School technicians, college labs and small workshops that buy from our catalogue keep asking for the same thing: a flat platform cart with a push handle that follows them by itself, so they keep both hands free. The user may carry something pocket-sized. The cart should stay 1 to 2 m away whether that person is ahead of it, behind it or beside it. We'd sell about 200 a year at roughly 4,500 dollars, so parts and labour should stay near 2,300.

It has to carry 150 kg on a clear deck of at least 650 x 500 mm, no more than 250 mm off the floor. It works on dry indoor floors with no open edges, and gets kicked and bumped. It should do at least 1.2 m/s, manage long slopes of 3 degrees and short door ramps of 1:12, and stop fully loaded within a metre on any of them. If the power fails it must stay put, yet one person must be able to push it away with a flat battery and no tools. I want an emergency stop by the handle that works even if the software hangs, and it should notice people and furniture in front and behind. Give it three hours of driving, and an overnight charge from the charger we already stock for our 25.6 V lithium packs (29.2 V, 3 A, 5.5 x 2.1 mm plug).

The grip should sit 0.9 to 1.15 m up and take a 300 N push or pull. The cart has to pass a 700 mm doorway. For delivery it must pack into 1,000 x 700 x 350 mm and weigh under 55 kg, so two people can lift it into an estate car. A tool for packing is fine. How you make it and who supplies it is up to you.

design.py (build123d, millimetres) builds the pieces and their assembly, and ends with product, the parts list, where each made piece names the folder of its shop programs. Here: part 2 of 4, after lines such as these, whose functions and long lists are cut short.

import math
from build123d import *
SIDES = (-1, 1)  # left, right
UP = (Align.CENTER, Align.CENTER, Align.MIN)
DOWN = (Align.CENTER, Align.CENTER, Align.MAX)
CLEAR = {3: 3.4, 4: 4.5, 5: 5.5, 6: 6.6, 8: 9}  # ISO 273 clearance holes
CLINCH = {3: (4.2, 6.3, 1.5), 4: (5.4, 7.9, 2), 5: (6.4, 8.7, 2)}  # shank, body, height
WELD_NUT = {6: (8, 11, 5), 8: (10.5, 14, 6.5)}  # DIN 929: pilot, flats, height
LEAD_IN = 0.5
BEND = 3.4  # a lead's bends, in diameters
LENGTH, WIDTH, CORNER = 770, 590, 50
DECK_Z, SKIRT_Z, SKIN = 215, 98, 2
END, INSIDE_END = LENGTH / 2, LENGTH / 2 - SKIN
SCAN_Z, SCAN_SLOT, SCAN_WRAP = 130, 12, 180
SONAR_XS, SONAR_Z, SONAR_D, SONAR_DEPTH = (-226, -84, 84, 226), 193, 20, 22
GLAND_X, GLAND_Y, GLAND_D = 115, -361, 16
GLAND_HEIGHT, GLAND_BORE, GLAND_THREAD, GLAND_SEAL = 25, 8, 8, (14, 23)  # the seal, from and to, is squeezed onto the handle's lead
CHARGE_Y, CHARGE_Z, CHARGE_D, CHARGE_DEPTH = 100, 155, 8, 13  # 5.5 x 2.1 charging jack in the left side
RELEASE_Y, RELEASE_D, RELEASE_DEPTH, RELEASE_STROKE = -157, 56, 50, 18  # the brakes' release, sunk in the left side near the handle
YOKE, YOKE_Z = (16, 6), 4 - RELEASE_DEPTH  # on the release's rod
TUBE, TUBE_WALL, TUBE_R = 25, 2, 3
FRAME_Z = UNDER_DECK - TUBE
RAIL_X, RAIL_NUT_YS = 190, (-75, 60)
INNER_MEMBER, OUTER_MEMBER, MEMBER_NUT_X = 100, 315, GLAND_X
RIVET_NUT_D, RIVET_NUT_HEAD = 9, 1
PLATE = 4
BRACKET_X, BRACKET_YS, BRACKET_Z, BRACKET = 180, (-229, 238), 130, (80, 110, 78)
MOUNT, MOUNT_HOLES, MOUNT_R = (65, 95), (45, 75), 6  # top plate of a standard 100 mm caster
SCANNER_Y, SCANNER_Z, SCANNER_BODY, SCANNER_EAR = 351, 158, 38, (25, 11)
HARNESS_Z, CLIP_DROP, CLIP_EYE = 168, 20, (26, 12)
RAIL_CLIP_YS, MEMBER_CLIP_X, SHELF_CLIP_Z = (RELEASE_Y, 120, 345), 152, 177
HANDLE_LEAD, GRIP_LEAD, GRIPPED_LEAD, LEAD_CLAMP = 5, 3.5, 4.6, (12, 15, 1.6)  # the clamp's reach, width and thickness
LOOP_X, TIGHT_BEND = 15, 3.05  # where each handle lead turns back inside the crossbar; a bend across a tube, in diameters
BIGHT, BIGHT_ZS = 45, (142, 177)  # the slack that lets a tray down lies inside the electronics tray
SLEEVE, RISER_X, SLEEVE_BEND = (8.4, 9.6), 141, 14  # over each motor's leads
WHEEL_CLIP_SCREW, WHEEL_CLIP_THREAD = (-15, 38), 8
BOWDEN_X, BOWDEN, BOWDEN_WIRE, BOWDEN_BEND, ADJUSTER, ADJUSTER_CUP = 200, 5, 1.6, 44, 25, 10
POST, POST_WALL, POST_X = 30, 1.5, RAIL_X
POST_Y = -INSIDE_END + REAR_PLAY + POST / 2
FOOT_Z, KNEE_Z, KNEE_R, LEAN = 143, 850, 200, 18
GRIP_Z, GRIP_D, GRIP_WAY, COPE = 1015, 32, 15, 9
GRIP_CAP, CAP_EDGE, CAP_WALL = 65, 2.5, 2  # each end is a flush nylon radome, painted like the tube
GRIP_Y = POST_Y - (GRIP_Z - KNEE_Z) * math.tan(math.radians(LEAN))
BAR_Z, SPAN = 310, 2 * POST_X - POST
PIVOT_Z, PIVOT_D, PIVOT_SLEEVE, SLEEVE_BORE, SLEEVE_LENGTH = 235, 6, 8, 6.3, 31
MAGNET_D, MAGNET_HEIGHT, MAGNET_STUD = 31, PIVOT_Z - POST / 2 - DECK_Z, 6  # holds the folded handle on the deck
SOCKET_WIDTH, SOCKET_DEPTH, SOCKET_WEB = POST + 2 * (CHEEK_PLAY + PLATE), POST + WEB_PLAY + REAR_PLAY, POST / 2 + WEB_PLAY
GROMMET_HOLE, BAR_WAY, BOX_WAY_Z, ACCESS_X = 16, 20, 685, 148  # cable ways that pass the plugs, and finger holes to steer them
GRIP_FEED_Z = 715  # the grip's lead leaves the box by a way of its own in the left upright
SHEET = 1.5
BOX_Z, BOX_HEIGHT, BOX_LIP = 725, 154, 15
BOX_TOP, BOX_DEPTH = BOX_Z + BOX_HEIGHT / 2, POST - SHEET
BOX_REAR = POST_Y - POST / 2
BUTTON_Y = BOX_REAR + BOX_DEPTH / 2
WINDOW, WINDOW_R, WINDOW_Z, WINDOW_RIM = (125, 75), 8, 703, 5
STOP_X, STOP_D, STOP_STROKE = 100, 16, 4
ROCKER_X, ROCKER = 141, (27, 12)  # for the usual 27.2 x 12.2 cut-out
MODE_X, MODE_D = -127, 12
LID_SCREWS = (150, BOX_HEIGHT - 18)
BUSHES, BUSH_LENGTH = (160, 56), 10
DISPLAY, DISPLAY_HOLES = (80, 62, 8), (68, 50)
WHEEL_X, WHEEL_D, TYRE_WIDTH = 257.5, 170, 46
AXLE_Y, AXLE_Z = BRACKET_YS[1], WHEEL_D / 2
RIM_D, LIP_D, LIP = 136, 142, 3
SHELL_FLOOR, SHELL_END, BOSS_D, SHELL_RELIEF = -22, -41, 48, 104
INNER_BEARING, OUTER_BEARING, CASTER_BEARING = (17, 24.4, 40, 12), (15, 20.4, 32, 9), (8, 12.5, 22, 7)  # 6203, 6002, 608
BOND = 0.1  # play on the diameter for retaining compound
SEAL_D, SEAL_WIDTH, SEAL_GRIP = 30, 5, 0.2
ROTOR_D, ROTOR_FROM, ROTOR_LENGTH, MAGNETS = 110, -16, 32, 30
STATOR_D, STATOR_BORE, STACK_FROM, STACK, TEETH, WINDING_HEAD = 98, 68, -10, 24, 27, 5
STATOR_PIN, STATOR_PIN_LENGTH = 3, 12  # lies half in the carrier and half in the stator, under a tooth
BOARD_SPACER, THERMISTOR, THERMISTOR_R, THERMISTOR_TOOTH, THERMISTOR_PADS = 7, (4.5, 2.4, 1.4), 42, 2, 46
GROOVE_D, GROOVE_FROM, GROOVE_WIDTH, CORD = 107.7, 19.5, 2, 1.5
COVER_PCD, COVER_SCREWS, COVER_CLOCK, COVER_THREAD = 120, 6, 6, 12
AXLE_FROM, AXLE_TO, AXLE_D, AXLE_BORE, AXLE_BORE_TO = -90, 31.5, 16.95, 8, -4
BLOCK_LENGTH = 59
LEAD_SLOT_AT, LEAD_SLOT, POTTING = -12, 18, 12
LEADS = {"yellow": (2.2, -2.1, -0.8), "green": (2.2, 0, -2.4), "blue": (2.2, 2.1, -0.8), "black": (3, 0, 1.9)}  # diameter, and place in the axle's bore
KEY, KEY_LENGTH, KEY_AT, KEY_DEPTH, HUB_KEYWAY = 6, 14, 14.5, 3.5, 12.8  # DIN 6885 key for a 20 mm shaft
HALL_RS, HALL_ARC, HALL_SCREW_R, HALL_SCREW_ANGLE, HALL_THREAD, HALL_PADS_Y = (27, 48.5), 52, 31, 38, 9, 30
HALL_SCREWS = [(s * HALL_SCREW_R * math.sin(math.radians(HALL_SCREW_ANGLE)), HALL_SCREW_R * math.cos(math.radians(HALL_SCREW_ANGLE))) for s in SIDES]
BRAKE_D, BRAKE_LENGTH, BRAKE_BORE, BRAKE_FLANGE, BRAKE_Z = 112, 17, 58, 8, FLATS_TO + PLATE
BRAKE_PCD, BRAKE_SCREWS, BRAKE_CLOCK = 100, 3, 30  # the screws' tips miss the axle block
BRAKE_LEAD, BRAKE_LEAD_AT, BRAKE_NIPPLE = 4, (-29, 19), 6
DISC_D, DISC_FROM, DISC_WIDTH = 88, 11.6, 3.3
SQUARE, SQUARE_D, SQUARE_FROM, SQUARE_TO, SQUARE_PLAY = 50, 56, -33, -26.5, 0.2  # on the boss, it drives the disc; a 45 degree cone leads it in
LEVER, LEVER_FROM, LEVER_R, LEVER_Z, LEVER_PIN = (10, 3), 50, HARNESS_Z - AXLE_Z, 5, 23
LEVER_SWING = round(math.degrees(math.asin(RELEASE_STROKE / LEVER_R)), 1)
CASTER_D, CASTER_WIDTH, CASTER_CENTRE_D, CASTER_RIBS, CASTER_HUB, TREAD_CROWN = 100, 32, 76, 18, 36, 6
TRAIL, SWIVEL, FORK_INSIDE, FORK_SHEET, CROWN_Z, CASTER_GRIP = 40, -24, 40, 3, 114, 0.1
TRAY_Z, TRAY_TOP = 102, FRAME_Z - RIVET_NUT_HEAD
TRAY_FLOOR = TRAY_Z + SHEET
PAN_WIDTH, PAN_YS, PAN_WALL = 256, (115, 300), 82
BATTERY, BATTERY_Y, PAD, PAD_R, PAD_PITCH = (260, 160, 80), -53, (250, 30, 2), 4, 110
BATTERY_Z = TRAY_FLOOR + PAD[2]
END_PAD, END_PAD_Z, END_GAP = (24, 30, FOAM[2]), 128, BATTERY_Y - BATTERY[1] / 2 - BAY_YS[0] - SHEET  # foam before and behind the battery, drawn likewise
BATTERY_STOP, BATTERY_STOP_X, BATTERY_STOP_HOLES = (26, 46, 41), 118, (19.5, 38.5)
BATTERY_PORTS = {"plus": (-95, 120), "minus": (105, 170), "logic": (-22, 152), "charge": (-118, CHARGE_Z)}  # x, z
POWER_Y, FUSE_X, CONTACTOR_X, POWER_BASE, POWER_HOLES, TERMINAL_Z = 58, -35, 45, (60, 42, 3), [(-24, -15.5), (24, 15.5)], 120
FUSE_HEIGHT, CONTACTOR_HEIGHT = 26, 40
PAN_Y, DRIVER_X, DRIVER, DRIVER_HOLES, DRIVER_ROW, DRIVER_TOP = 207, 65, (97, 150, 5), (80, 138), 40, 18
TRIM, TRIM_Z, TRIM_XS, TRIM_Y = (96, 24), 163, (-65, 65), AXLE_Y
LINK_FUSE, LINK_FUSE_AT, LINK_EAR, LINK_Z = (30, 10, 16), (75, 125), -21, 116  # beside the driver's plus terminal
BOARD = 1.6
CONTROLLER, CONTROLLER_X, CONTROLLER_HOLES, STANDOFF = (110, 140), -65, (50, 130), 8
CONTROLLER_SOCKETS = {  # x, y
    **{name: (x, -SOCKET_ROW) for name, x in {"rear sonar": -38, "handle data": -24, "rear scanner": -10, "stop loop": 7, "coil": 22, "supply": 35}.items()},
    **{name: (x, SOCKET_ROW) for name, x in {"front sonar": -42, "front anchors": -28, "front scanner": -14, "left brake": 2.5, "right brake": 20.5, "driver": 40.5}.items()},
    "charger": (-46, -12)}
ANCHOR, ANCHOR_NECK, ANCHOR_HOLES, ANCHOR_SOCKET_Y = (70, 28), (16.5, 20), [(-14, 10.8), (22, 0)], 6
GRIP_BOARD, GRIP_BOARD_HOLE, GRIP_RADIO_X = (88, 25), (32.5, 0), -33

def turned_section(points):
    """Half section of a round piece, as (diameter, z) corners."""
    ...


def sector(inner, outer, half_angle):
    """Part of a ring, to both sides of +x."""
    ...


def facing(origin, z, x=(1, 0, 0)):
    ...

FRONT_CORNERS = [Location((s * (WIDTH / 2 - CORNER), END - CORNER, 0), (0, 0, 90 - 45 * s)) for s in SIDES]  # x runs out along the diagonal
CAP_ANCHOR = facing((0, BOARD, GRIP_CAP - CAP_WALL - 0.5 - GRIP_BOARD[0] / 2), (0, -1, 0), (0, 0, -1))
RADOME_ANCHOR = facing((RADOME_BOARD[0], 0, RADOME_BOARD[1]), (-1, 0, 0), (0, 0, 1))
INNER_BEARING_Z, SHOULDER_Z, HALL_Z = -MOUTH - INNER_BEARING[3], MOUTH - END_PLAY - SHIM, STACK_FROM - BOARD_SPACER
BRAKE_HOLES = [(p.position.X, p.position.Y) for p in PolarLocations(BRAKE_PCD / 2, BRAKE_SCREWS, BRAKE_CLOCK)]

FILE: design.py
def make_brake_body():
    """Magnet, springs, armature and pressure plate. The release lever leaves it toward +y, and works both ways; the lead leaves its back."""
    low, high = DISC_FROM - 0.1, DISC_FROM + DISC_WIDTH + 0.1
    with BuildPart() as brake:
        revolve(turned_section([(BRAKE_BORE, LEAD_IN), (BRAKE_BORE + 1, 0), (BRAKE_D, 0), (BRAKE_D, BRAKE_LENGTH), (BRAKE_BORE, BRAKE_LENGTH), (BRAKE_BORE, high),
                                (DISC_D + 1, high), (DISC_D + 1, low), (BRAKE_BORE, low)]))
        with Locations(*BRAKE_HOLES):
            Hole(CLEAR[4] / 2)
        with BuildSketch(Plane.XY.offset(BRAKE_FLANGE)):
            with PolarLocations(BRAKE_PCD / 2 + 4, BRAKE_SCREWS, BRAKE_CLOCK):
                SlotCenterToCenter(8, 7.6)
        extrude(amount=BRAKE_LENGTH, mode=Mode.SUBTRACT)
        extrude(Location((0, 0, LEVER_Z), (0, 0, 90)) * sector(LEVER_FROM - 0.1, LEVER_R, LEVER_SWING + 6), amount=LEVER[1] / 2 + 0.1, both=True, mode=Mode.SUBTRACT)
        with Locations(BRAKE_LEAD_AT):
            Cylinder(BRAKE_NIPPLE / 2, PLATE + 2, align=DOWN)
    return brake.part


def make_brake_disc():
    with BuildPart() as disc:
        with BuildSketch(Plane.XY.offset(DISC_FROM)):
            Circle(DISC_D / 2)
            RectangleRounded(SQUARE + SQUARE_PLAY, SQUARE + SQUARE_PLAY, 12, mode=Mode.SUBTRACT)
        extrude(amount=DISC_WIDTH)
        chamfer(disc.faces().sort_by(Axis.Z)[-1].inner_wires()[0].edges(), LEAD_IN)
    return disc.part


def make_brake_lever():
    with BuildPart() as lever:
        with BuildSketch(Plane.XY.offset(LEVER_Z)):
            Rectangle(LEVER[0], LEVER_R, align=(Align.CENTER, Align.MIN))
            with Locations((0, LEVER_R)):
                Circle(LEVER[0] / 2)
            Circle(LEVER_FROM, mode=Mode.SUBTRACT)
        extrude(amount=LEVER[1] / 2, both=True)
        with Locations((0, LEVER_R, LEVER_Z)):
            Cylinder(LEVER[0] / 2 - 1, LEVER_PIN, align=DOWN)  # takes the wire's nipple
    return lever.part


def make_release_body():
    """A cup that lies flush in the skirt; both Bowden cables leave its barrel."""
    bore, stop = YOKE[0] + 0.4, YOKE_Z + YOKE[1] + RELEASE_STROKE
    with BuildPart() as body:
        revolve(turned_section([(0, YOKE_Z), (bore, YOKE_Z), (bore, stop), (8.2, stop), (8.2, -18), (RELEASE_D - 6, -18), (RELEASE_D - 6, 2), (RELEASE_D + 5, 2), (RELEASE_D + 8, 0),
                                (RELEASE_D, 0), (RELEASE_D, -10), (RELEASE_D - 2, -10), (RELEASE_D - 2, -21), (24, -21), (24, -RELEASE_DEPTH), (0, -RELEASE_DEPTH)]))
        with Locations(*[(s * BOWDEN, 0, YOKE_Z) for s in SIDES]):
            Cylinder(BOWDEN_WIRE / 2 + 0.2, RELEASE_DEPTH, align=DOWN, mode=Mode.SUBTRACT)
    return body.part


def make_release_handle():
    with BuildPart() as handle:
        with BuildSketch(Plane.XY.offset(2)):
            SlotOverall(42, 10)
        extrude(amount=-7)
        fillet(handle.edges().group_by(Axis.Z)[-1], 2)
        Cylinder(4, -YOKE_Z, align=DOWN)
        with Locations((0, 0, YOKE_Z)):
            Cylinder(YOKE[0] / 2, YOKE[1], align=UP)  # takes both wires' nipples
    return handle.part


def make_cable_adjuster():
    """A hollow screw; the cable's housing seats in its cup."""
    with BuildPart() as adjuster:
        revolve(turned_section([(2.5, -ADJUSTER), (6, -ADJUSTER), (6, 0), (8.5, 0), (8.5, ADJUSTER_CUP), (BOWDEN + 0.4, ADJUSTER_CUP), (BOWDEN + 0.4, 2), (2.5, 2)]))
    return adjuster.part


def make_tyre():
    with BuildPart() as tyre:
        with BuildSketch(Plane.XZ) as section:
            with Locations(((RIM_D + WHEEL_D) / 4, 0)):
                Rectangle((WHEEL_D - RIM_D) / 2, TYRE_WIDTH)
            fillet(section.vertices().group_by(Axis.X)[-1], 9)
        revolve()
    return tyre.part


def make_stator():
    with BuildPart() as stator:
        with BuildSketch(Plane.XY.offset(STACK_FROM)):
            Circle(STATOR_D / 2)
            Circle(STATOR_D / 2 - 1.5, mode=Mode.SUBTRACT)
            with PolarLocations(STATOR_D / 2, TEETH, 180 / TEETH):
                Rectangle(5, 2, mode=Mode.SUBTRACT)
            with PolarLocations(STATOR_D / 2 - 6.5, TEETH):
                Rectangle(11, 4)
            Circle(STATOR_BORE / 2 + 3.5)
            Circle(STATOR_BORE / 2, mode=Mode.SUBTRACT)
            with Locations((STATOR_BORE / 2, 0)):
                Circle((STATOR_PIN + BOND) / 2, mode=Mode.SUBTRACT)
        extrude(amount=STACK)
    return stator.part


def make_windings():
    """27 coils, tied together by the ring of their star and phase links."""
    middle, root = STACK_FROM + STACK / 2, STATOR_BORE / 2 + 3.6
    with BuildPart() as coil:
        with BuildSketch(Plane.YZ.offset(root) * Pos(0, middle)):
            RectangleRounded(8.2, STACK + 2 * WINDING_HEAD, 3.5)
            Rectangle(4, STACK, mode=Mode.SUBTRACT)
        extrude(amount=9.4)
    with BuildPart() as windings:
        with PolarLocations(0, TEETH):
            add(coil.part)
        with BuildSketch(Plane.XY.offset(STACK_FROM - 3)):
            Circle(root + 1)
            Circle(root - 1.5, mode=Mode.SUBTRACT)
        extrude(amount=2.5)
    return windings.part


def make_thermistor():
    with BuildPart() as bead:
        Box(*THERMISTOR, align=DOWN)
        fillet(bead.edges().filter_by(Axis.Z), 1)
    return bead.part


def make_rotor():
    with BuildPart() as rotor:
        with BuildSketch(Plane.XY.offset(ROTOR_FROM)):
            Circle(ROTOR_D / 2)
            Circle(SHELL_RELIEF / 2, mode=Mode.SUBTRACT)
            with PolarLocations(STATOR_D / 2 + 0.5, MAGNETS):
                Rectangle(3, 9.4, align=(Align.MIN, Align.CENTER))
        extrude(amount=ROTOR_LENGTH)
    return rotor.part


def make_key():
    with BuildPart() as key:
        with BuildSketch(Plane.ZX):
            SlotOverall(KEY_LENGTH, KEY)
        extrude(amount=KEY)
    return key.part


def make_shaft_seal():
    with BuildPart() as seal:
        revolve(turned_section([(AXLE_D + 4, 0), (SEAL_D + SEAL_GRIP, 0), (SEAL_D + SEAL_GRIP, SEAL_WIDTH), (SEAL_D - 3, SEAL_WIDTH), (SEAL_D - 3, 1.5), (AXLE_D + 6, 1.5),
                                (AXLE_D + 3, SEAL_WIDTH - 0.5), (AXLE_D, SEAL_WIDTH - 0.5), (AXLE_D, SEAL_WIDTH - 1.5)]))
    return seal.part


def make_potting():
    """Closes the axle's bore round the four leads."""
    with BuildPart() as potting:
        Cylinder(AXLE_BORE / 2 - 0.02, POTTING, align=UP)
        for d, x, y in LEADS.values():
            with Locations((x, y)):
                Hole(d / 2 + 0.02)
    return potting.part


def make_o_ring():
    with BuildPart() as ring:
        Torus((GROOVE_D + CORD) / 2, CORD / 2)
    return ring.part


# ---------------------------------------------------------------- boards

def make_hall_board():
    with BuildPart() as board:
        with BuildSketch():
            Circle(HALL_RS[1])
            Circle(HALL_RS[0], mode=Mode.SUBTRACT)
            reach = (HALL_RS[1] * math.tan(math.radians(HALL_ARC)), HALL_RS[1] + 1)
            Polygon((0, 0), (reach[0], HALL_RS[1]), reach, (-reach[0], reach[1]), (-reach[0], HALL_RS[1]), align=None, mode=Mode.INTERSECT)
            with Locations(*HALL_SCREWS):
                Circle(1.6, mode=Mode.SUBTRACT)
        extrude(amount=BOARD)
    return board.part


def make_controller_board():
    with BuildPart() as board:
        with BuildSketch():
            RectangleRounded(*CONTROLLER, 3)
            with GridLocations(*CONTROLLER_HOLES, 3, 2):
                Circle(1.6, mode=Mode.SUBTRACT)
        extrude(amount=BOARD)
    return board.part


def make_anchor_board():
    """Ultra-wideband anchor: the antenna lies on the neck at -x, the two bus sockets at +x."""
    with BuildPart() as board:
        with BuildSketch():
            Rectangle(*ANCHOR)
            with Locations(*[(-ANCHOR[0] / 2, s * ANCHOR[1] / 2) for s in SIDES]):
                Rectangle(2 * ANCHOR_NECK[0], ANCHOR[1] - ANCHOR_NECK[1], mode=Mode.SUBTRACT)
            fillet(vertices(), 1.5)
            with Locations(*ANCHOR_HOLES):
                Circle(1.2, mode=Mode.SUBTRACT)
        extrude(amount=BOARD)
    return board.part


def make_grip_board():
    """The same circuit for the grip: the radio stands across its -x end."""
    with BuildPart() as board:
        with BuildSketch():
            RectangleRounded(*GRIP_BOARD, 1)
            with Locations(GRIP_BOARD_HOLE):
                Circle(1.2, mode=Mode.SUBTRACT)
        extrude(amount=BOARD)
    return board.part


# ---------------------------------------------------------------- casters

def make_caster_plate():
    """Top plate, upper race and king pin with the lower race."""
    under = BRACKET_Z - FORK_SHEET
    with BuildPart() as plate:
        with BuildSketch(Plane.XY.offset(under)):
            RectangleRounded(*MOUNT, MOUNT_R)
            with GridLocations(*MOUNT_HOLES, 2, 2):
                Circle(CLEAR[8] / 2, mode=Mode.SUBTRACT)
        extrude(amount=FORK_SHEET)
        crown = CROWN_Z + FORK_SHEET
        revolve(turned_section([(0, under), (60, under), (60, under - 3), (54, crown + 0.1), (14, crown + 0.1), (14, CROWN_Z - 0.1), (36, CROWN_Z - 0.1), (32, CROWN_Z - 5), (0, CROWN_Z - 6)]))
    return plate.part


def make_caster_fork():
    axle = (-TRAIL, CASTER_D / 2)
    with BuildPart() as fork:
        revolve(turned_section([(14.2, CROWN_Z), (56, CROWN_Z), (56, CROWN_Z - 7), (62, CROWN_Z - 7), (62, CROWN_Z + 1), (58, CROWN_Z + FORK_SHEET), (14.2, CROWN_Z + FORK_SHEET)]))
        with BuildSketch(*[Plane.YZ.offset(s * (FORK_INSIDE + FORK_SHEET) / 2) for s in SIDES]) as leg:
            Polygon((-22, CROWN_Z), (-TRAIL - 12, 78), (-TRAIL - 12, axle[1] - 11), (-TRAIL + 9, axle[1] - 11), (22, CROWN_Z - 14), (22, CROWN_Z), align=None)
            fillet(leg.vertices().group_by(Axis.Y)[0], 7)
            with Locations(axle):
                Circle(4.1, mode=Mode.SUBTRACT)
        extrude(amount=FORK_SHEET / 2, both=True)
    return fork.part


def make_caster_centre():
    bore, width, half, face = CASTER_BEARING[2], CASTER_BEARING[3], CASTER_HUB / 2, CASTER_WIDTH / 2
    side = [(CASTER_CENTRE_D, face), (CASTER_CENTRE_D - 6, face), (CASTER_CENTRE_D - 7, face - 4), (32, face - 4), (30, half), (bore - CASTER_GRIP, half), (bore - CASTER_GRIP, half - width), (18, half - width)]
    with BuildPart() as centre:
        revolve(turned_section(side + [(d, -z) for d, z in side[::-1]]))
        with PolarLocations(25.5, CASTER_RIBS):
            Box(21, 1.6, CASTER_WIDTH - 2)
    return centre.part


def make_caster_tread():
    """Crowned, so that it swings round on a small patch."""
    inner, outer, half = CASTER_CENTRE_D / 2, CASTER_D / 2, CASTER_WIDTH / 2
    with BuildPart() as tread:
        with BuildSketch(Plane.XZ) as section:
            with BuildLine():
                Polyline((outer - TREAD_CROWN, -half), (inner, -half), (inner, half), (outer - TREAD_CROWN, half))
                ThreePointArc((outer - TREAD_CROWN, half), (outer, 0), (outer - TREAD_CROWN, -half))
            make_face()
            fillet(section.vertices().group_by(Axis.X)[-1], 4)
        revolve()
    return tread.part


# ---------------------------------------------------------------- bought electrics

def make_battery():
    with BuildPart() as battery:
        Box(*BATTERY, align=UP)
        fillet(battery.edges(), 4)
        with Locations(*[(x, BATTERY[1] / 2, z - BATTERY_Z) for x, z in BATTERY_PORTS.values()]):
            Box(14, 16, 12)  # keyed sockets
    return battery.part


def make_power_unit(height):
    """A fuse holder or a contactor: a base, a housing and a terminal at each end."""
    with BuildPart() as unit:
        with BuildSketch():
            RectangleRounded(*POWER_BASE[:2], 4)
            with Locations(*POWER_HOLES):
                Circle(CLEAR[4] / 2, mode=Mode.SUBTRACT)
        extrude(amount=POWER_BASE[2])
        with BuildSketch():
            RectangleRounded(36, 22 if height < 30 else 36, 4)
        extrude(amount=height)
        with Locations((0, 0, TERMINAL_Z - TRAY_FLOOR)):
            Box(50, 12, 10)
    return unit.part


def make_fuse_holder():
    return make_power_unit(FUSE_HEIGHT)


def make_contactor():
    return make_power_unit(CONTACTOR_HEIGHT)


def make_motor_driver():
    with BuildPart() as driver:
        with BuildSketch():
            RectangleRounded(*DRIVER[:2], 3)
            with GridLocations(*DRIVER_HOLES, 2, 2):
                Circle(CLEAR[4] / 2, mode=Mode.SUBTRACT)
        extrude(amount=DRIVER[2])
        Box(64, DRIVER[1] - 4, 26, align=UP)
        with GridLocations(7.5, 0, 9, 1):
            Box(2, DRIVER[1] - 4, 33, align=UP)  # fins
        with GridLocations(2 * DRIVER_ROW, 0, 2, 1):
            Box(11, 116, DRIVER_TOP, align=UP)  # plug-in terminal strips
    return driver.part


def make_scanner():
    """Hangs head down; the beam leaves the turret in the plane of the skirt's slot."""
    with BuildPart() as scanner:
        with BuildSketch():
            RectangleRounded(SCANNER_BODY, SCANNER_BODY, 6)
        extrude(amount=-21)
        Cylinder(17.5, SCANNER_Z - SCAN_Z + 6, align=DOWN)
        fillet(scanner.edges().group_by(Axis.Z)[0], 2)
        with BuildSketch():
            for s in SIDES:
                with Locations((s * (SCANNER_EAR[0] - 6), s * SCANNER_EAR[1])):
                    SlotCenterToCenter(12, 9)
                with Locations((s * SCANNER_EAR[0], s * SCANNER_EAR[1])):
                    Circle(CLEAR[3] / 2, mode=Mode.SUBTRACT)
        extrude(amount=-3)
        with Locations((-SCANNER_BODY / 2, 0, -8)):
            Box(6, 9, 5)  # socket
    return scanner.part


def make_sonar():
    with BuildPart() as sonar:
        revolve(turned_section([(0, 1), (15, 1), (16, 1.5), (22, 1.5), (25, 0), (SONAR_D, 0), (SONAR_D, -10), (18, -10), (18, -SONAR_DEPTH), (0, -SONAR_DEPTH)]))
    return sonar.part


def make_charging_socket():
    with BuildPart() as socket:
        revolve(turned_section([(0, -7), (5.6, -7), (5.6, 2), (10, 2), (10, 0), (CHARGE_D, 0), (CHARGE_D, -8), (6.5, -8), (6.5, -CHARGE_DEPTH), (0, -CHARGE_DEPTH)]))
        with Locations((0, 0, -7)):
            Cylinder(1, 8, align=UP)
    return socket.part


def make_gland():
    """Hexagon, neck and domed cap, drawn tightened: its seal grips the lead."""
    low, high = GLAND_SEAL
    with BuildPart() as gland:
        revolve(turned_section([(GLAND_BORE, 2 - GLAND_THREAD), (GLAND_BORE + 2, -GLAND_THREAD), (GLAND_D, -GLAND_THREAD), (GLAND_D, 7), (19, 7), (19, 18), (17.5, 21.5), (14, 24), (10, GLAND_HEIGHT),
                                (GLAND_BORE, GLAND_HEIGHT), (GRIPPED_LEAD, high), (GRIPPED_LEAD, low), (GLAND_BORE, low - 2)]))
        for z, height in ((0, 4), (8, 9)):
            with BuildSketch(Plane.XY.offset(z)):
                RegularPolygon(9.6, 6, major_radius=False)
                Circle(GLAND_D / 2 - 1, mode=Mode.SUBTRACT)
            extrude(amount=height)
    return gland.part


def make_link_fuse():
    with BuildPart() as holder:
        Box(*LINK_FUSE, align=UP)
        fillet(holder.edges().filter_by(Axis.X).group_by(Axis.Z)[-1], 2)
        with BuildSketch():
            with Locations((LINK_EAR / 2, 0)):
                SlotCenterToCenter(-LINK_EAR, LINK_FUSE[1] - 1)
            with Locations((LINK_EAR, 0)):
                Circle(CLEAR[3] / 2, mode=Mode.SUBTRACT)
        extrude(amount=POWER_BASE[2])
    return holder.part


def make_magnet():
    with BuildPart() as magnet:
        Cylinder(MAGNET_D / 2, MAGNET_HEIGHT, align=UP)
        fillet(magnet.edges().group_by(Axis.Z)[-1], 1)
        Cylinder(2, MAGNET_STUD, align=DOWN)
    return magnet.part


def make_display():
    with BuildPart() as display:
        Box(*DISPLAY, align=DOWN)
        with GridLocations(*DISPLAY_HOLES, 2, 2):
            Cylinder(1.5, 5, align=DOWN, mode=Mode.SUBTRACT)
        with Locations((0, 0, -DISPLAY[2] / 2)):
            Box(30, DISPLAY[1] + 4, 5)  # sockets for the bus, in and out, and the mode button
    return display.part


def make_stop_body():
    with BuildPart() as body:
        revolve(turned_section([(0, -37), (15, -37), (15, -10), (STOP_D, -10), (STOP_D, 0), (23, 0), (23, 13), (12.1, 13), (12.1, 0), (0, 0)]))
    return body.part


def make_stop_knob():
    with BuildPart() as knob:
        revolve(turned_section([(0, STOP_STROKE), (12, STOP_STROKE), (12, 13 + STOP_STROKE), (23.2, 13 + STOP_STROKE), (23.2, 13), (25.5, 13), (26.5, 18), (30, 20), (30, 23), (25, 26), (0, 27)]))
    return knob.part


def make_rocker_body():
    with BuildPart() as body:
        with BuildSketch():
            RectangleRounded(ROCKER[0] + 4, ROCKER[1] + 4, 2)
        extrude(amount=8)
        Box(ROCKER[0] - 4, ROCKER[1], 16, align=DOWN)
        Box(8, 5, 21, align=DOWN)  # blades
        with BuildSketch(Plane.XZ):
            x = ROCKER[0] / 2
            Polygon((x - 2, -14), (x - 0.6, -14), (x + 0.6, -SHEET), (x, -SHEET), (x, -0.5), (x - 0.8, -0.5), (x - 1.3, -12.5), (x - 2, -12.5), align=None)
            mirror(about=Plane.YZ)  # snap wings
        extrude(amount=3, both=True)
        with Locations((0, 0, 8)):
            Box(ROCKER[0] - 2, ROCKER[1] - 1, 5, align=DOWN, mode=Mode.SUBTRACT)
    return body.part


def make_rocker():
    x = ROCKER[0] / 2 - 1
    with BuildPart() as rocker:
        with BuildSketch(Plane.XZ):
            Polygon((-x, 3), (x, 3), (x, 8.5), (0, 9.5), (-x, 11.5), align=None)
        extrude(amount=ROCKER[1] / 2 - 0.5, both=True)
    return rocker.part


def make_mode_button():
    with BuildPart() as button:
        revolve(turned_section([(0, -20), (10, -20), (10, -8), (MODE_D, -8), (MODE_D, 0), (17, 0), (16.5, 3), (13, 5.5), (7, 7), (0, 7.3)]))
    return button.part


# ---------------------------------------------------------------- standard parts

def make_screw(d, length, head_d, head_height, edge, key):
    """A round-headed screw with a hexagon socket; "edge" rounds the head."""
    with BuildPart() as screw:
        Cylinder(head_d / 2, head_height, align=UP)
        fillet(screw.edges().group_by(Axis.Z)[-1], edge)
        Cylinder(d / 2, length, align=DOWN)
        chamfer(screw.edges().group_by(Axis.Z)[0], d / 10)
        with BuildSketch(Plane.XY.offset(head_height)):
            RegularPolygon(key / 2, 6, major_radius=False)
        extrude(amount=-0.55 * head_height, mode=Mode.SUBTRACT)
    return screw.part


def make_cap_screw(d, length):
    return make_screw(d, length, {3: 5.5, 4: 7, 5: 8.5, 6: 10, 8: 13}[d], d, d / 10, {3: 2.5, 4: 3, 5: 4, 6: 5, 8: 6}[d])


def make_button_screw(d, length):
    return make_screw(d, length, {3: 5.7, 4: 7.6, 6: 10.5}[d], 0.55 * d, 0.45 * d, {3: 2, 4: 2.5, 6: 4}[d])


def make_tapping_screw(d, length):
    with BuildPart() as screw:
        head = 0.83 * d
        revolve(turned_section([(0, -length), (0.2 * d, -length), (d, 0.8 * d - length), (d, 0), (1.9 * d, 0), (1.9 * d, head / 2), (1.25 * d, head), (0, head)]))
        with Locations((0, 0, head)), PolarLocations(0, 2, angular_range=180):
            Box(d, d / 5, head / 2, align=DOWN, mode=Mode.SUBTRACT)
    return screw.part


def make_hex_bolt():
    with BuildPart() as bolt:
        with BuildSketch():
            RegularPolygon(6.5, 6, major_radius=False)
        extrude(amount=5.3)
        Cylinder(4, 60, align=DOWN)
    return bolt.part


def make_nut(d, flats, height, collar_d=0, collar=0):
    """A hexagon nut on z = 0; a weld nut has its pilot below, a locking nut its collar above."""
    with BuildPart() as nut:
        with BuildSketch():
            RegularPolygon(flats / 2, 6, major_radius=False)
        extrude(amount=height)
        if collar:
            Cylinder(collar_d / 2, abs(collar), align=UP if collar > 0 else DOWN)
        Hole(d / 2)
    return nut.part


def make_weld_nut(d):
    pilot, flats, height = WELD_NUT[d]
    return make_nut(d, flats, height, pilot, -0.8)


def make_sleeve(bore, d, length):
    with BuildPart() as sleeve:
        Cylinder(d / 2, length, align=UP)
        Hole(bore / 2)
    return sleeve.part


def make_grooved_pin():
    with BuildPart() as pin:
        revolve(turned_section([(0, 0), (PIVOT_D - 1, 0), (PIVOT_D, 0.8), (PIVOT_D, SOCKET_WIDTH / 2), (PIVOT_D + 0.09, SOCKET_WIDTH), (0, SOCKET_WIDTH)]))
    return pin.part


def make_clinch_nut(d):
    shank, body, height = CLINCH[d]
    with BuildPart() as nut:
        revolve(turned_section([(d, -0.9), (shank, -0.9), (shank, 0), (body, 0), (body, height), (d, height)]))
    return nut.part


def make_rivet_nut():
    with BuildPart() as nut:
        revolve(turned_section([(6, -14), (RIVET_NUT_D, -14), (RIVET_NUT_D, 0), (13, 0), (13, RIVET_NUT_HEAD), (6, RIVET_NUT_HEAD)]))
    return nut.part


def make_inner_ring(bearing):
    return make_sleeve(bearing[0], bearing[1], bearing[3])


def make_outer_ring(bearing):
    with BuildPart() as ring:
        Cylinder(bearing[2] / 2, bearing[3], align=UP)
        chamfer(ring.edges().filter_by(GeomType.CIRCLE), 0.45)
        Hole(bearing[1] / 2 + 0.05)
    return ring.part


def make_grommet(hole, bore):
    """For a tube's wall; without a bore it is a blanking plug."""
    with BuildPart() as grommet:
        lip, half = hole + 3, POST_WALL / 2
        revolve(turned_section([(bore, -half - 1.5), (lip, -half - 1.5), (lip, -half), (hole, -half), (hole, half), (lip, half), (lip - 2, half + 1.5), (bore, half + 1.5)]))
    return grommet.part


def make_dowel(d, length):
    with BuildPart() as dowel:
        Cylinder(d / 2, length, align=UP)
        chamfer(dowel.edges().filter_by(GeomType.CIRCLE), d / 10)
    return dowel.part

def make_edge_trim():
    with BuildPart() as trim:
        with BuildSketch():
            SlotOverall(*TRIM)
        extrude(amount=SHEET / 2, both=True)
        with BuildSketch(*[Plane.XY.offset(s * SHEET) for s in SIDES]):
            SlotOverall(TRIM[0] + 2, TRIM[1] + 2)
        extrude(amount=SHEET / 2, both=True)
        with BuildSketch():
            SlotOverall(TRIM[0] - 4, TRIM[1] - 4)
        extrude(amount=2 * SHEET, both=True, mode=Mode.SUBTRACT)
    return trim.part


def make_cable_clip():
    """A push-in saddle with a latched eye, for a 2 mm wall."""
    with BuildPart() as clip:
        with BuildSketch(Plane.XZ):
            with Locations((0, -CLIP_DROP)):
                SlotOverall(CLIP_EYE[0] + 4, CLIP_EYE[1] + 4)
            Rectangle(14, CLIP_DROP, align=(Align.CENTER, Align.MAX))
            with Locations((0, -CLIP_DROP)):
                SlotOverall(*CLIP_EYE, mode=Mode.SUBTRACT)
        extrude(amount=5, both=True)
        revolve(turned_section([(6.6, 0), (RIVET_NUT_D - 0.2, 0), (RIVET_NUT_D - 0.2, TUBE_WALL), (RIVET_NUT_D + 0.8, TUBE_WALL), (7.6, 8), (6.6, 8)]))
        Box(2.5, 2 * RIVET_NUT_D, 8, align=UP, mode=Mode.SUBTRACT)
    return clip.part


def make_lead_clamp():
    """A rubber-lined P-clip, drawn shut on its lead; its tab lies on z = 0."""
    reach, width, thickness = LEAD_CLAMP
    radius = GRIPPED_LEAD / 2 + thickness
    with BuildPart() as clamp:
        with BuildSketch(Plane.XZ):
            with Locations((reach, radius)):
                Circle(radius)
            Polygon((-7, 0), (reach, 0), (reach, thickness), (-7, thickness), align=None)
            with Locations((reach, radius)):
                Circle(GRIPPED_LEAD / 2, mode=Mode.SUBTRACT)
        extrude(amount=width / 2, both=True)
        Hole(CLEAR[6] / 2)
    return clamp.part


def make_cord_grip():
    """Two halves that are squeezed onto the lead, and snap into the upright's wall inside the control box."""
    with BuildPart() as grip:
        revolve(turned_section([(GRIPPED_LEAD, -2.5), (GROMMET_HOLE + 3, -2.5), (GROMMET_HOLE + 3, 0), (GROMMET_HOLE - 0.2, 0), (GROMMET_HOLE - 0.2, POST_WALL), (GROMMET_HOLE + 0.8, POST_WALL),
                                (GROMMET_HOLE - 1.4, 8), (GROMMET_HOLE - 3, 8), (GROMMET_HOLE - 3, 0), (8, 0), (8, 7), (GRIPPED_LEAD, 7)]))
        with BuildSketch():
            Rectangle(6, 2 * GROMMET_HOLE)
            Circle(5, mode=Mode.SUBTRACT)
        extrude(amount=8, mode=Mode.SUBTRACT)
    return grip.part


RISER = RISER_X - BRACKET_X  # from the axle block's middle


def make_wheel_clip():
    """Stands on the axle block's inner end; its two latched eyes hold the motor's sleeve and the brake's lead."""
    stand, eyes = -RISER - BLOCK_LENGTH / 2, {-WHEEL_CLIP_SCREW[0]: SLEEVE[1], BRAKE_LEAD_AT[0] - WHEEL_CLIP_SCREW[0]: BRAKE_LEAD}
    with BuildPart() as clip:
        with BuildSketch(Plane.XZ):
            Rectangle(max(eyes) - min(eyes), 3, align=(Align.CENTER, Align.MIN))
            for x, d in eyes.items():
                with Locations((x, 0)):
                    Rectangle(d + 2, stand, align=(Align.CENTER, Align.MIN))
                with Locations((x, stand)):
                    Circle(d / 2 + 1.6)
                    Circle(d / 2, mode=Mode.SUBTRACT)
        extrude(amount=5, both=True)
        Hole(CLEAR[4] / 2)
    return clip.part


def make_motor_sleeve():
    """From the axle's end, up beside the axle block and into the electronics tray; the origin is the block's."""
    start, high = WHEEL_X + AXLE_FROM - BRACKET_X, TRIM_Z - AXLE_Z
    with BuildPart() as sleeve:
        with BuildLine(Plane.XZ) as path:
            FilletPolyline((start, 0), (RISER, 0), (RISER, high), (RISER - SLEEVE_BEND - 5, high), radius=SLEEVE_BEND)
        with BuildSketch(Plane.YZ.offset(start)):
            Circle(SLEEVE[1] / 2)
            Circle(SLEEVE[0] / 2, mode=Mode.SUBTRACT)
        sweep(path=path.line)
    return sleeve.part


# ---------------------------------------------------------------- places

def at(place, *point):
    return tuple((place * Pos(*point)).position)


FLIP = Rot(180, 0, 0)
WHEELS = [facing((s * WHEEL_X, AXLE_Y, AXLE_Z), (s, 0, 0), (0, s, 0)) for s in SIDES]
BLOCKS = [Location((s * BRACKET_X, AXLE_Y, AXLE_Z), (0, 0, 90 - 90 * s)) for s in SIDES]
BRACKETS = [Location((s * BRACKET_X, y, BRACKET_Z), (0, 0, 90 - 90 * s)) for y in BRACKET_YS for s in SIDES]
SWIVELS = [Location((s * BRACKET_X, BRACKET_YS[0], 0)) for s in SIDES]
FORKS = [swivel * Rot(0, 0, SWIVEL) for swivel in SWIVELS]
CASTERS = [fork * Location((0, -TRAIL, CASTER_D / 2), (0, 90, 0)) for fork in FORKS]
MOUNT_PLACES = list(GridLocations(*MOUNT_HOLES, 2, 2))
SCANNERS = [Location((0, end * SCANNER_Y, SCANNER_Z)) for end in SIDES]
EARS = [Pos(s * SCANNER_EAR[0], s * SCANNER_EAR[1]) for s in SIDES]
SONARS = [facing((x, end * END, SONAR_Z), (0, end, 0)) for end in SIDES for x in SONAR_XS]
GRIP_PLACE = Location((0, GRIP_Y, GRIP_Z), (LEAN, 0, 0))
CAPS = [Location((s * (WIDTH / 2 - GRIP_CAP), GRIP_Y, GRIP_Z), (0, s * 90, 0)) for s in SIDES]
GLANDS = [Location((s * GLAND_X, GLAND_Y, DECK_Z)) for s in SIDES]
BRAKES = [wheel * Pos(0, 0, BRAKE_Z) for wheel in WHEELS]  # the levers stand upright
RELEASE = facing((-WIDTH / 2, RELEASE_Y, HARNESS_Z), (-1, 0, 0), (0, 1, 0))
ANCHOR_LEG_Y = AXLE_Y - BRACKET[1] / 2  # outside of the drive brackets' rear legs
ADJUSTERS = [facing((s * BOWDEN_X, ANCHOR_LEG_Y - ADJUSTER_CUP, HARNESS_Z), (0, -1, 0)) for s in SIDES]
WHEEL_CLIPS = [block * facing((-BLOCK_LENGTH / 2, *WHEEL_CLIP_SCREW), (-1, 0, 0), (0, 1, 0)) for block in BLOCKS]
LEAD_CLAMPS = [facing((s * MEMBER_CLIP_X, -OUTER_MEMBER, TRAY_TOP), (0, 0, -1), (-s, 0, 0)) for s in SIDES]
SHELF_LEG_Y = OUTER_MEMBER + TUBE / 2 + SKIN
CABLE_CLIPS = [("Cross member-1", Location((-MEMBER_NUT_X, -OUTER_MEMBER, FRAME_Z))), ("Cross member-4", Location((-MEMBER_CLIP_X, OUTER_MEMBER, FRAME_Z), (0, 0, 90))),
               *[(f"Rail-{k}", Location((s * RAIL_X, y, FRAME_Z), (0, 0, turn))) for k, s in enumerate(SIDES, 1) for y, turn in zip(RAIL_CLIP_YS, (90, 0, 90))],
               *[(f"Scanner shelf-{k}", facing((0, end * SHELF_LEG_Y, SHELF_CLIP_Z), (0, -end, 0), (0, 0, 1))) for k, end in enumerate(SIDES, 1)]]
CHARGER = facing((-WIDTH / 2, CHARGE_Y, CHARGE_Z), (-1, 0, 0), (0, 1, 0))
CARRIER_PLACE = facing((0, BOX_REAR + SHEET + BUSH_LENGTH, WINDOW_Z), (0, 1, 0))
GRIP_BOARDS = [cap * CAP_ANCHOR for cap in CAPS]
ANCHORS = [corner * RADOME_ANCHOR for corner in FRONT_CORNERS]
LID_PLACE = facing((0, BOX_REAR + BOX_DEPTH, BOX_Z), (0, 1, 0), (-1, 0, 0))
LID_HOLES = [LID_PLACE * p for p in GridLocations(*LID_SCREWS, 3, 2)]
HALL_PLACES = [wheel * Location((0, 0, HALL_Z), (0, 180, 0)) for wheel in WHEELS]
THERMISTORS = [wheel * Rot(0, 0, THERMISTOR_TOOTH * 360 / TEETH) * Pos(THERMISTOR_R, 0, STACK_FROM - WINDING_HEAD) for wheel in WHEELS]
END_PADS = [facing((s * BATTERY_STOP_X, BATTERY_Y + end * (BATTERY[1] + END_GAP) / 2 - END_PAD[2] / 2, END_PAD_Z), (0, 1, 0)) for end in SIDES for s in SIDES]
CONTROLLER_Z = TRAY_Z + STANDOFF


# ---------------------------------------------------------------- harness

def cable(d, colour, corners, body="frame", then=(), radii=()):
    """A cable along a chain of rounded corners. By corner, "then" gives the body that carries it from there on, and "radii" a bend of its own."""
    points, then, radii = [Vector(*p) for p in corners], dict(then), dict(radii)
    ways = [(b - a).normalized() for a, b in zip(points, points[1:])]
    through = [[body, points[0], ways[0]]]
    for k, (corner, before, after) in enumerate(zip(points[1:], ways, ways[1:]), 1):
        body, radius = then.get(k, body), radii.get(k, BEND * d)
        half = math.radians(before.get_angle(after)) / 2
        if half < 0.01:
            through.append([body, corner, after])
            continue
        leg, sag = radius * math.tan(half), radius * (1 / math.cos(half) - 1)
        arc = [[body, corner - before * leg, before], [body, corner + (after - before).normalized() * sag, (before + after).normalized()], [body, corner + after * leg, after]]
        through += arc if half > 0.3 else arc[::2]
    through.append([then.get(len(ways), body), points[-1], ways[-1]])
    return {"d": d, "finish": f"{colour} rubber", "through": [[b, [round(v, 2) for v in p], [round(v, 3) for v in way]] for b, p, way in through]}


def from_controller(name, z, shift=0):
    """The first two corners of a lead: its socket on the controller, and the bend above it."""
    x, y = CONTROLLER_SOCKETS[name]
    return [(CONTROLLER_X + x + shift, PAN_Y + y, height) for height in (CONTROLLER_Z + BOARD, z)]


def stowed(name, z, shift=0):
    """From a socket, round a bight of 90 above the controller, to the tray's nearer end window at the height z."""
    low, high = BIGHT_ZS
    start = from_controller(name, low, shift)
    x, y, _ = start[1]
    out, wall = (1, PAN_YS[1]) if y > PAN_Y else (-1, PAN_YS[0])
    return start + [(x, y - out * BIGHT, low), (x, y - out * BIGHT, high), (x, y, high), (x, wall - out * 8, z)]


def battery_port(name):
    x, z = BATTERY_PORTS[name]
    return x, BATTERY_Y + BATTERY[1] / 2 + 8, z


def onto_driver(side, y, z):
    return [(DRIVER_X + side * DRIVER_ROW, y, height) for height in (z, TRAY_FLOOR + DRIVER_TOP)]


def onto_board(place, length, side, out):
    """The last two corners of a lead into a radio board's socket."""
    return [at(place, length / 2 + reach, side * ANCHOR_SOCKET_Y, BOARD + 2) for reach in (out, 0)]


def power_cables():
    fuse_in, fuse_out, relay_in, relay_out = [(x + s * 25, POWER_Y, TERMINAL_Z) for x in (FUSE_X, CONTACTOR_X) for s in SIDES]
    plus, minus, logic, charge = map(battery_port, BATTERY_PORTS)
    feed, ground, coil = stowed("supply", TRIM_Z - 4, -2), stowed("supply", TRIM_Z - 4, 2), stowed("coil", TRIM_Z - 3)
    low, high = BIGHT_ZS
    onto_bus = lambda x, y: [(x, PAN_YS[0] + 7, TRIM_Z), (x, y, high), (50, y, high), (50, y, low + 1), *onto_driver(1, y, low + 1)]
    bus, link, plugged = from_controller("driver", 145, -2), from_controller("driver", 130, 8), from_controller("charger", low)
    (fuse_x, fuse_y), strip_x, jack_x, jack_y = LINK_FUSE_AT, DRIVER_X + DRIVER_ROW, plugged[0][0], plugged[0][1]
    beside, eye = -PAN_WIDTH / 2 - 7, (7 - RAIL_X, RAIL_CLIP_YS[1])
    return [
        cable(5, "red", [plus, (plus[0], POWER_Y, TERMINAL_Z), fuse_in]),
        cable(5, "red", [fuse_out, relay_in]),
        cable(5, "red", [relay_out, (92, POWER_Y, TERMINAL_Z), (92, POWER_Y, TRIM_Z), *onto_bus(92, 155)]),
        cable(5, "black", [minus, (102, 70, TRIM_Z), *onto_bus(102, 173)]),
        cable(2, "red", [*feed, (feed[1][0], 90, feed[-1][2]), (FUSE_X - 10, POWER_Y, feed[-1][2]), (FUSE_X - 10, POWER_Y, TRAY_FLOOR + FUSE_HEIGHT)]),
        cable(2, "black", [*ground, (ground[1][0], 90, ground[-1][2]), (logic[0], 50, logic[2]), logic]),
        cable(3, "grey", [*coil, (coil[1][0], 85, TRIM_Z + 2), (CONTACTOR_X, POWER_Y, TRIM_Z + 2), (CONTACTOR_X, POWER_Y, TRAY_FLOOR + CONTACTOR_HEIGHT)]),
        cable(3, "grey", [*bus, *onto_driver(-1, bus[1][1], 145)]),
        cable(3.4, "red", [(strip_x, PAN_Y - 58, LINK_Z), (strip_x, fuse_y, LINK_Z), (fuse_x + LINK_FUSE[0] / 2, fuse_y, LINK_Z)]),
        cable(1.8, "red", [(fuse_x - LINK_FUSE[0] / 2, fuse_y, LINK_Z), (3, fuse_y, LINK_Z), (3, *link[1][1:]), *link[::-1]]),
        cable(4, "black", [at(CHARGER, 0, 0, -CHARGE_DEPTH), (charge[0], CHARGE_Y, CHARGE_Z), charge]),
        cable(2, "grey", [*plugged, (jack_x, jack_y - BIGHT, low), (jack_x, jack_y - BIGHT, TRIM_Z), (jack_x, jack_y + 5, TRIM_Z), (beside, jack_y + 5, TRIM_Z), (beside, 160, HARNESS_Z),
                          (eye[0], eye[1] + 15, HARNESS_Z), (eye[0], CHARGE_Y + 6, HARNESS_Z), (-205, CHARGE_Y + 5, CHARGE_Z + 2), (-260, CHARGE_Y + 4, CHARGE_Z), at(CHARGER, 3.2, 0, -CHARGE_DEPTH)]),
    ]


def motor_cables(s, wheel):
    """Three phases and the sensor lead: out of the motor through the axle, up the sleeve and onto the driver."""
    riser, high, leads = RISER_X - WHEEL_X, TRIM_Z - AXLE_Z, []
    for (colour, (d, x, y)), (fan, entry, inside) in zip(LEADS.items(), [
        (-14, -7.5, [(-12, 34.1, -11.8), (-8, 25, -11.5), (-2.1, 14, -7.5)]),
        (-5, -5.8, [(-4.5, 35.8, -11.8), (-3.5, 25, -11.5), (0, 13, -5.8)]),
        (14, -7.5, [(12, 34.1, -11.8), (8, 25, -11.5), (2.1, 14, -7.5)]),
        (5, -11, [(0, HALL_PADS_Y, HALL_Z + 1.5)]),
    ]):
        corners = [at(wheel, *p) for p in inside + [(x, y, entry), (x, y, riser + y), (x, high + y, riser + y)]]
        _, lane, level = corners[-1]
        down, terminal = onto_driver(s, lane, level)
        corners += [(down[0] - 2 * s * min(y, 0), lane, level), (terminal[0], AXLE_Y + s * fan, terminal[2] + 9), (terminal[0], AXLE_Y + s * fan, terminal[2])]
        leads.append(cable(d, colour, corners, radii={len(inside) + 1: SLEEVE_BEND - y, len(inside) + 2: SLEEVE_BEND + y}))
    return leads


def brake_cable(s, side, block):
    """Coil and lever switch: from the brake's back, along under the axle block's flange, up through the wheel's clip and onto the controller."""
    start, low, high = (at(block, x, BRAKE_LEAD_AT[0], z) for x, z in ((BLOCK_LENGTH / 2 - 2, BRAKE_LEAD_AT[1]), (RISER, BRAKE_LEAD_AT[1]), (RISER, TRIM_Z - AXLE_Z)))
    socket = from_controller(f"{side} brake", TRIM_Z + 4 + 6 * s)[::-1]
    return cable(BRAKE_LEAD, "black", [start, low, high, (s * 116, *high[1:]), (socket[0][0] + s * 25, high[1], socket[0][2]), *socket])


def release_cables(s, side, adjuster):
    """A Bowden cable from the release to one brake's lever: the housing, and the wire in it."""
    x, y = s * BOWDEN_X, RELEASE_Y - BOWDEN * s
    way = [(x, y, HARNESS_Z)] if s < 0 else [(x + BOWDEN_BEND, y, HARNESS_Z), (x + BOWDEN_BEND, -70, HARNESS_Z), (x, 60, HARNESS_Z)]
    start, bends = (RELEASE_DEPTH - WIDTH / 2, y, HARNESS_Z), {k + 1: BOWDEN_BEND for k in range(len(way))}
    return [cable(BOWDEN, "black", [start, *way, at(adjuster, 0, 0, 2)], radii=bends),
            cable(BOWDEN_WIRE, "grey", [(-WIDTH / 2 - YOKE_Z, y, HARNESS_Z), *way, at(adjuster, 0, 0, -ADJUSTER), (x, AXLE_Y - LEVER[0] / 2 + 1, HARNESS_Z)], "release", {1: "frame", len(way) + 2: f"{side} release"}, bends)]


def thermistor_leads(bead, wheel):
    pads = [wheel * Rot(0, 0, 90 - THERMISTOR_PADS) * Pos(THERMISTOR_R, s * 1.27, HALL_Z) for s in SIDES]
    return [cable(0.4, "black", [at(bead, -s, THERMISTOR[1] / 2, -0.7), at(pad, 0, 0, 1.4), at(pad, 0, 0, 0)]) for s, pad in zip(SIDES, pads)]


def past_the_battery(lane, rear_x):
    """Along the battery tray's side, under the release cable and on to the rear cross member."""
    return [(lane, -138, HARNESS_Z - 10), (rear_x, -170, HARNESS_Z - 10)]


def trunk(name, lane, rear_x):
    start = stowed(name, HARNESS_Z)
    return start + [(start[1][0], 92, HARNESS_Z), (lane, 36, HARNESS_Z), *past_the_battery(lane, rear_x)]


def handle_lead(s, clamp, start, end):
    """From the controller to the clamp under the rear cross member, and up through the gland. It slides into the crossbar, lies there in a loop
    from the upper front corner to the lower rear one, and rises through the upright to the cord grip."""
    x, riser, corner = s * GLAND_X, s * (POST_X + 9), POST / 2 - POST_WALL - HANDLE_LEAD / 2 - 0.1
    held = [at(clamp, LEAD_CLAMP[0], s * reach, GRIPPED_LEAD / 2 + LEAD_CLAMP[2]) for reach in (15, -15)]
    fixed = [*start, (s * 130, -270, HARNESS_Z + 8), *held, (x, GLAND_Y, held[0][2]), (x, GLAND_Y, DECK_Z + GLAND_HEIGHT + 7)]
    entry = [(x, POST_Y, BAR_Z - 24), (x, POST_Y, BAR_Z + corner)]
    loop = [(s * along, POST_Y + way * corner, BAR_Z + way * corner) for along, way in ((GLAND_X - 50, 1), (LOOP_X, 1), (LOOP_X, -1), (GLAND_X + 13, -1))]
    rising = [(s * (POST_X - 25), POST_Y, BAR_Z), (riser, POST_Y, BAR_Z), (riser, POST_Y, BOX_WAY_Z)]
    turn = len(fixed + entry) + 1
    return cable(HANDLE_LEAD, "black", fixed + entry + loop + rising + end, then={len(fixed): "handle"}, radii=dict.fromkeys((turn, turn + 1), TIGHT_BEND * HANDLE_LEAD))


def handle_cables():
    stop = stowed("stop loop", HARNESS_Z)
    stop += [(stop[1][0], 100, HARNESS_Z), (stop[1][0], 66, 179), (146, 66, 179), *past_the_battery(146, 130)]
    display = lambda x, out: at(CARRIER_PLACE, x, -DISPLAY[1] / 2 - 2 - out, -DISPLAY[2] / 2)
    onto_display = lambda x, out, start: [(start, POST_Y, display(x, out)[2]), display(x, out), display(x, 0)]
    stop_foot, riser = (STOP_X, BUTTON_Y, BOX_TOP - 37), -1 - POST_X
    in_grip = lambda x, turn: (x, GRIP_Y + 12.4 * math.sin(math.radians(turn)), GRIP_Z - 12.4 * math.cos(math.radians(turn)))  # against the wall; 0 is its bottom
    onto_grip = lambda k, side: onto_board(GRIP_BOARDS[k], GRIP_BOARD[0], side, 12)
    feed = [(riser, POST_Y, GRIP_FEED_Z), (riser, POST_Y, KNEE_Z), in_grip(riser, LEAN), in_grip(-130, LEAN), in_grip(-130, LEAN + 180), *onto_grip(0, 1)]
    link, tight = [in_grip(x, turn) for x, turn in ((-160, -60), (40, -60), (40, 60), (-40, 60), (-40, 180), (160, 180))], TIGHT_BEND * GRIP_LEAD
    return [
        handle_lead(-1, LEAD_CLAMPS[0], trunk("handle data", -155, -126), [(-130, POST_Y, BOX_WAY_Z), *onto_display(-11, 20, -130)]),
        handle_lead(1, LEAD_CLAMPS[1], stop, [(150, POST_Y, BOX_WAY_Z), (150, POST_Y - 3, 745), (*stop_foot[:2], 745), stop_foot]),
        *[cable(1.8, "red", [(STOP_X + 7, BUTTON_Y + 2 * s, BOX_TOP - 33), (ROCKER_X + 2.5 * s, BUTTON_Y, BOX_TOP - 33), (ROCKER_X + 2.5 * s, BUTTON_Y, BOX_TOP - 21)], "handle") for s in SIDES],
        cable(GRIP_LEAD, "grey", [*onto_display(-3, 28, -142)[::-1], (-142, POST_Y, GRIP_FEED_Z), *feed], "handle", radii=dict.fromkeys((6, 7, 8), tight)),
        cable(GRIP_LEAD, "grey", [*onto_grip(0, -1)[::-1], *link, *onto_grip(1, -1)], "handle", radii=dict.fromkeys(range(3, 7), tight)),
        *[cable(1.4, "grey", [(MODE_X - 2 * s, BUTTON_Y, BOX_TOP - 20), *onto_display(8 + 2 * s, 35 + s, MODE_X - 2 * s)], "handle") for s in SIDES],
    ]


def sensor_cables():
    back, eye_y, shelf_y = END - SONAR_DEPTH, RAIL_CLIP_YS[2], SHELF_LEG_Y + CLIP_DROP
    runs = [(eye_y - 6, HARNESS_Z + 3), (shelf_y - 2, SHELF_CLIP_Z + 3), (eye_y - 6, HARNESS_Z + 3)]
    hops = [cable(3, "grey", [(a + 4, end * back, SONAR_Z), (a + 4, end * y, z), (b - 4, end * y, z), (b - 4, end * back, SONAR_Z)])
            for end in SIDES for a, b, (y, z) in zip(SONAR_XS, SONAR_XS[1:], runs)]
    first, plug, plug_z, low = SONAR_XS[0] - 4, -SCANNER_BODY / 2 - 3, SCANNER_Z - 8, HARNESS_Z - 2
    sonar, anchors, scanner = (stowed(name, z) for name, z in (("front sonar", low), ("front anchors", low), ("front scanner", TRIM_Z)))
    clipped = lambda x, y, onward: [(x, y, low), (-MEMBER_CLIP_X - 7, y, low), (9 - RAIL_X, onward, low)]  # through the clips on the front member and the left rail
    onto_anchor = lambda k, side, x, y, z: [(x, y, z), (x, y, onto_board(ANCHORS[k], ANCHOR[0], side, 14)[0][2]), *onto_board(ANCHORS[k], ANCHOR[0], side, 14)]
    across = (eye_y + 6, HARNESS_Z + 1)
    return hops + [
        cable(3, "grey", trunk("rear sonar", -161, -134) + [(-GLAND_X - 7, -290, low), (-GLAND_X - 7, -333, low), (first, -326, low), (first, -back, SONAR_Z)]),
        cable(3, "grey", trunk("rear scanner", -141, -GLAND_X + 7) + [(-GLAND_X + 7, -290, low), (-GLAND_X + 7, -330, low), (-70, -SCANNER_Y, plug_z), (plug, -SCANNER_Y, plug_z)]),
        cable(3, "grey", sonar + clipped(sonar[0][0], OUTER_MEMBER - 2, eye_y - 8) + [(first, eye_y - 8, low), (first, back, SONAR_Z)]),
        cable(3, "grey", scanner + [(scanner[0][0], 315, TRIM_Z), (scanner[0][0], SCANNER_Y, plug_z), (plug, SCANNER_Y, plug_z)]),
        cable(4, "grey", anchors + clipped(anchors[0][0], OUTER_MEMBER + 6, eye_y) + onto_anchor(0, 1, -248, eye_y, low)),
        cable(4, "grey", onto_anchor(0, -1, -241, *across)[::-1] + onto_anchor(1, 1, 241, *across)),
    ]


# ---------------------------------------------------------------- names for the product

ORANGE, GREY = "#f5480a paint", "#80848a paint"


def copies(name, first, last=None):
    return [f"{name}-{k}" for k in range(first, (last or first) + 1)]


def share(name, k, count):
    """The k-th lot of so many copies."""
    return copies(name, (k - 1) * count + 1, k * count)


def made(name, material, finish, **more):
    return {name: {"folder": name.lower().replace(" ", "_"), "material": material, "finish": finish, **more}}


def bought(name, what, finish, material, grams, **more):
    return {name: {"bought": what, "finish": finish, "material": material, "grams": grams, **more}}


def thread(d, pitch, start, end, male=False, places=((0, 0),)):
    return [{"male": male, "d": d, "pitch": pitch, "from": [x, y, start], "to": [x, y, end]} for x, y in places]


def put(names, way=None, travel=None):
    names = [names] if isinstance(names, str) else names
    return {"put": names, "from": list(way), "travel": travel} if way else {"put": names}


def joined(names, host, how):
    return [[name, host, how] for name in names]


BELOW, ABOVE, FRONT, REAR = (0, 0, -1), (0, 0, 1), (0, 1, 0), (0, -1, 0)
CASTER_AXIS = (math.cos(math.radians(SWIVEL)), math.sin(math.radians(SWIVEL)), 0)
SIDE_NAMES = {1: "left", 2: "right"}


def wheel_steps(k, s):
    out, back = (s, 0, 0), (-s, 0, 0)
    one = lambda *names: [f"{name}-{k}" for name in names]
    return [
        {"group": f"stator {k}", "steps": [
            put(one("Axle")), put(one("Key"), ABOVE, 15), put(one("Stator carrier"), out, 50), put(one("Stator", "Windings"), back, 120),
            put(one("Stator pin"), back, 20), put(one("Thermistor"), back, 10),
            put(share("Board spacer", k, 2), back, 10), put(one("Hall board"), back, 15), put(share("Hall screw", k, 2), back, 20),
            {"put": one("Potting"), "in_place": "poured"}]},
        {"group": f"cover {k}", "steps": [put(one("Hub cover")), put(one("Outer bearing cup", "Outer bearing cone"), back, 20), put(one("O-ring"), back, 10)]},
        {"group": f"wheel {k}", "steps": [
            put(one("Hub shell")), put(one("Tyre"), out, 55), put(one("Inner bearing cup", "Inner bearing cone"), out, 70), put(one("Encoder ring"), out, 60),
            put(one("Rotor"), out, 45), put(one("Shaft seal"), back, 15), put(f"@stator {k}", out, 125), put(one("Shim"), out, 15), put(f"@cover {k}", out, 25),
            put(share("Cover screw", k, COVER_SCREWS), out, 20)]},
        {"group": f"block {k}", "steps": [put(one("Axle block")), put(share("Plate dowel", k, 2), out, 15), put(one("Wheel clip"), back, 10), put(one("Clip screw"), back, 20)]},
        put(f"@block {k}", BELOW, 60), put(share("Block screw", k, 4), BELOW, 70),
        put(f"Adjuster nut-{2 * k - 1}", REAR, 10), put(one("Cable adjuster"), REAR, 30), put(f"Adjuster nut-{2 * k}", FRONT, 15),
        put(one("Brake plate"), out, 100), put(share("Plate screw", k, 2), out, 100), put(one("Brake body", "Brake disc", "Brake lever"), out, 110), put(share("Brake screw", k, BRAKE_SCREWS), out, 100),
        put(f"@wheel {k}", out, 140), put(one("Clamp plate"), BELOW, 20), put(share("Clamp screw", k, 4), BELOW, 25), {"put": one("Motor sleeve"), "in_place": "threaded"},
    ]


def caster_steps(k):
    out, back = CASTER_AXIS, [-v for v in CASTER_AXIS]
    bearing = lambda n: [f"Caster bearing cup-{n}", f"Caster bearing cone-{n}"]
    return [
        put([f"Caster plate-{k}", f"Caster fork-{k}"], BELOW, 100), put(share("Caster screw", k, 4), BELOW, 100),
        {"group": f"caster wheel {k}", "steps": [
            put([f"Caster centre-{k}", f"Caster tread-{k}"]), put(bearing(2 * k - 1), back, 15), put(f"Caster sleeve-{k}", out, 35), put(bearing(2 * k), out, 15),
            put(f"Caster spacer-{2 * k - 1}", back, 8), put(f"Caster spacer-{2 * k}", out, 8)]},
        put(f"@caster wheel {k}", BELOW, 80), put(f"Caster bolt-{k}", out, 65), put(f"Caster nut-{k}", back, 18),
    ]


def body_steps():
    steps = [put("Deck-1"), put("Skirt-1", BELOW, 20), put(copies("Rail", 1, 2), BELOW, 125), put(copies("Cross member", 1, 5), BELOW, 125)]
    for k in (1, 2):
        steps += [{"group": f"socket {k}", "steps": [put(f"Handle socket-{k}"), put(f"Lock nut-{k}", FRONT, 10), put(f"Socket floor-{k}", BELOW, 10)]}, put(f"@socket {k}", BELOW, 160)]
    for k in range(1, 5):
        steps += [{"group": f"bracket {k}", "steps": [put(f"Wheel bracket-{k}"), put(share("Weld nut", k, 4), ABOVE, 80)]}, put(f"@bracket {k}", BELOW, 120)]
    for k in (1, 2):
        steps += [{"group": f"shelf {k}", "steps": [put(f"Scanner shelf-{k}"), put(share("Shelf nut", k, 2), ABOVE, 10)]}, put(f"@shelf {k}", BELOW, 120)]
    steps += [put(["Rear rim-1", "Front rim-1"], BELOW, 15), put(copies("Rivet nut", 1, 10), BELOW, 20),
              put(copies("Cable clip", 1, 8), BELOW, 15), *[{"put": [f"Cable clip-{k}"], "path": [[0, 10 * end, 0], [50, 0, 0], [0, 0, -100]]} for k, end in enumerate(SIDES, 9)],
              put(["Release body-1", "Release handle-1"], (-1, 0, 0), 55), put("Release nut-1", (1, 0, 0), 55),
              put("Charging socket-1", (-1, 0, 0), 25), put("Socket nut-1", (1, 0, 0), 20)]
    for k, out, back in ((1, REAR, FRONT), (2, FRONT, REAR)):
        steps += [put(share("Sonar", k, 4), out, 30), put(share("Sonar nut", k, 4), back, 24),
                  put(f"Scanner-{k}", BELOW, 70), put(share("Scanner screw", k, 2), BELOW, 40)]
    for k, s in enumerate(SIDES, 1):
        inward = (-s * math.sqrt(0.5), -math.sqrt(0.5), 0)
        steps += [{"group": f"anchor {k}", "steps": [put(f"Radome-{k}"), put(f"Anchor board-{k}", inward, 15), put(share("Anchor screw", k, 2), inward, 15)]},
                  {"put": [f"@anchor {k}"], "path": [[-12 * s, -12, 0], [0, 0, -100]]}]
    return steps
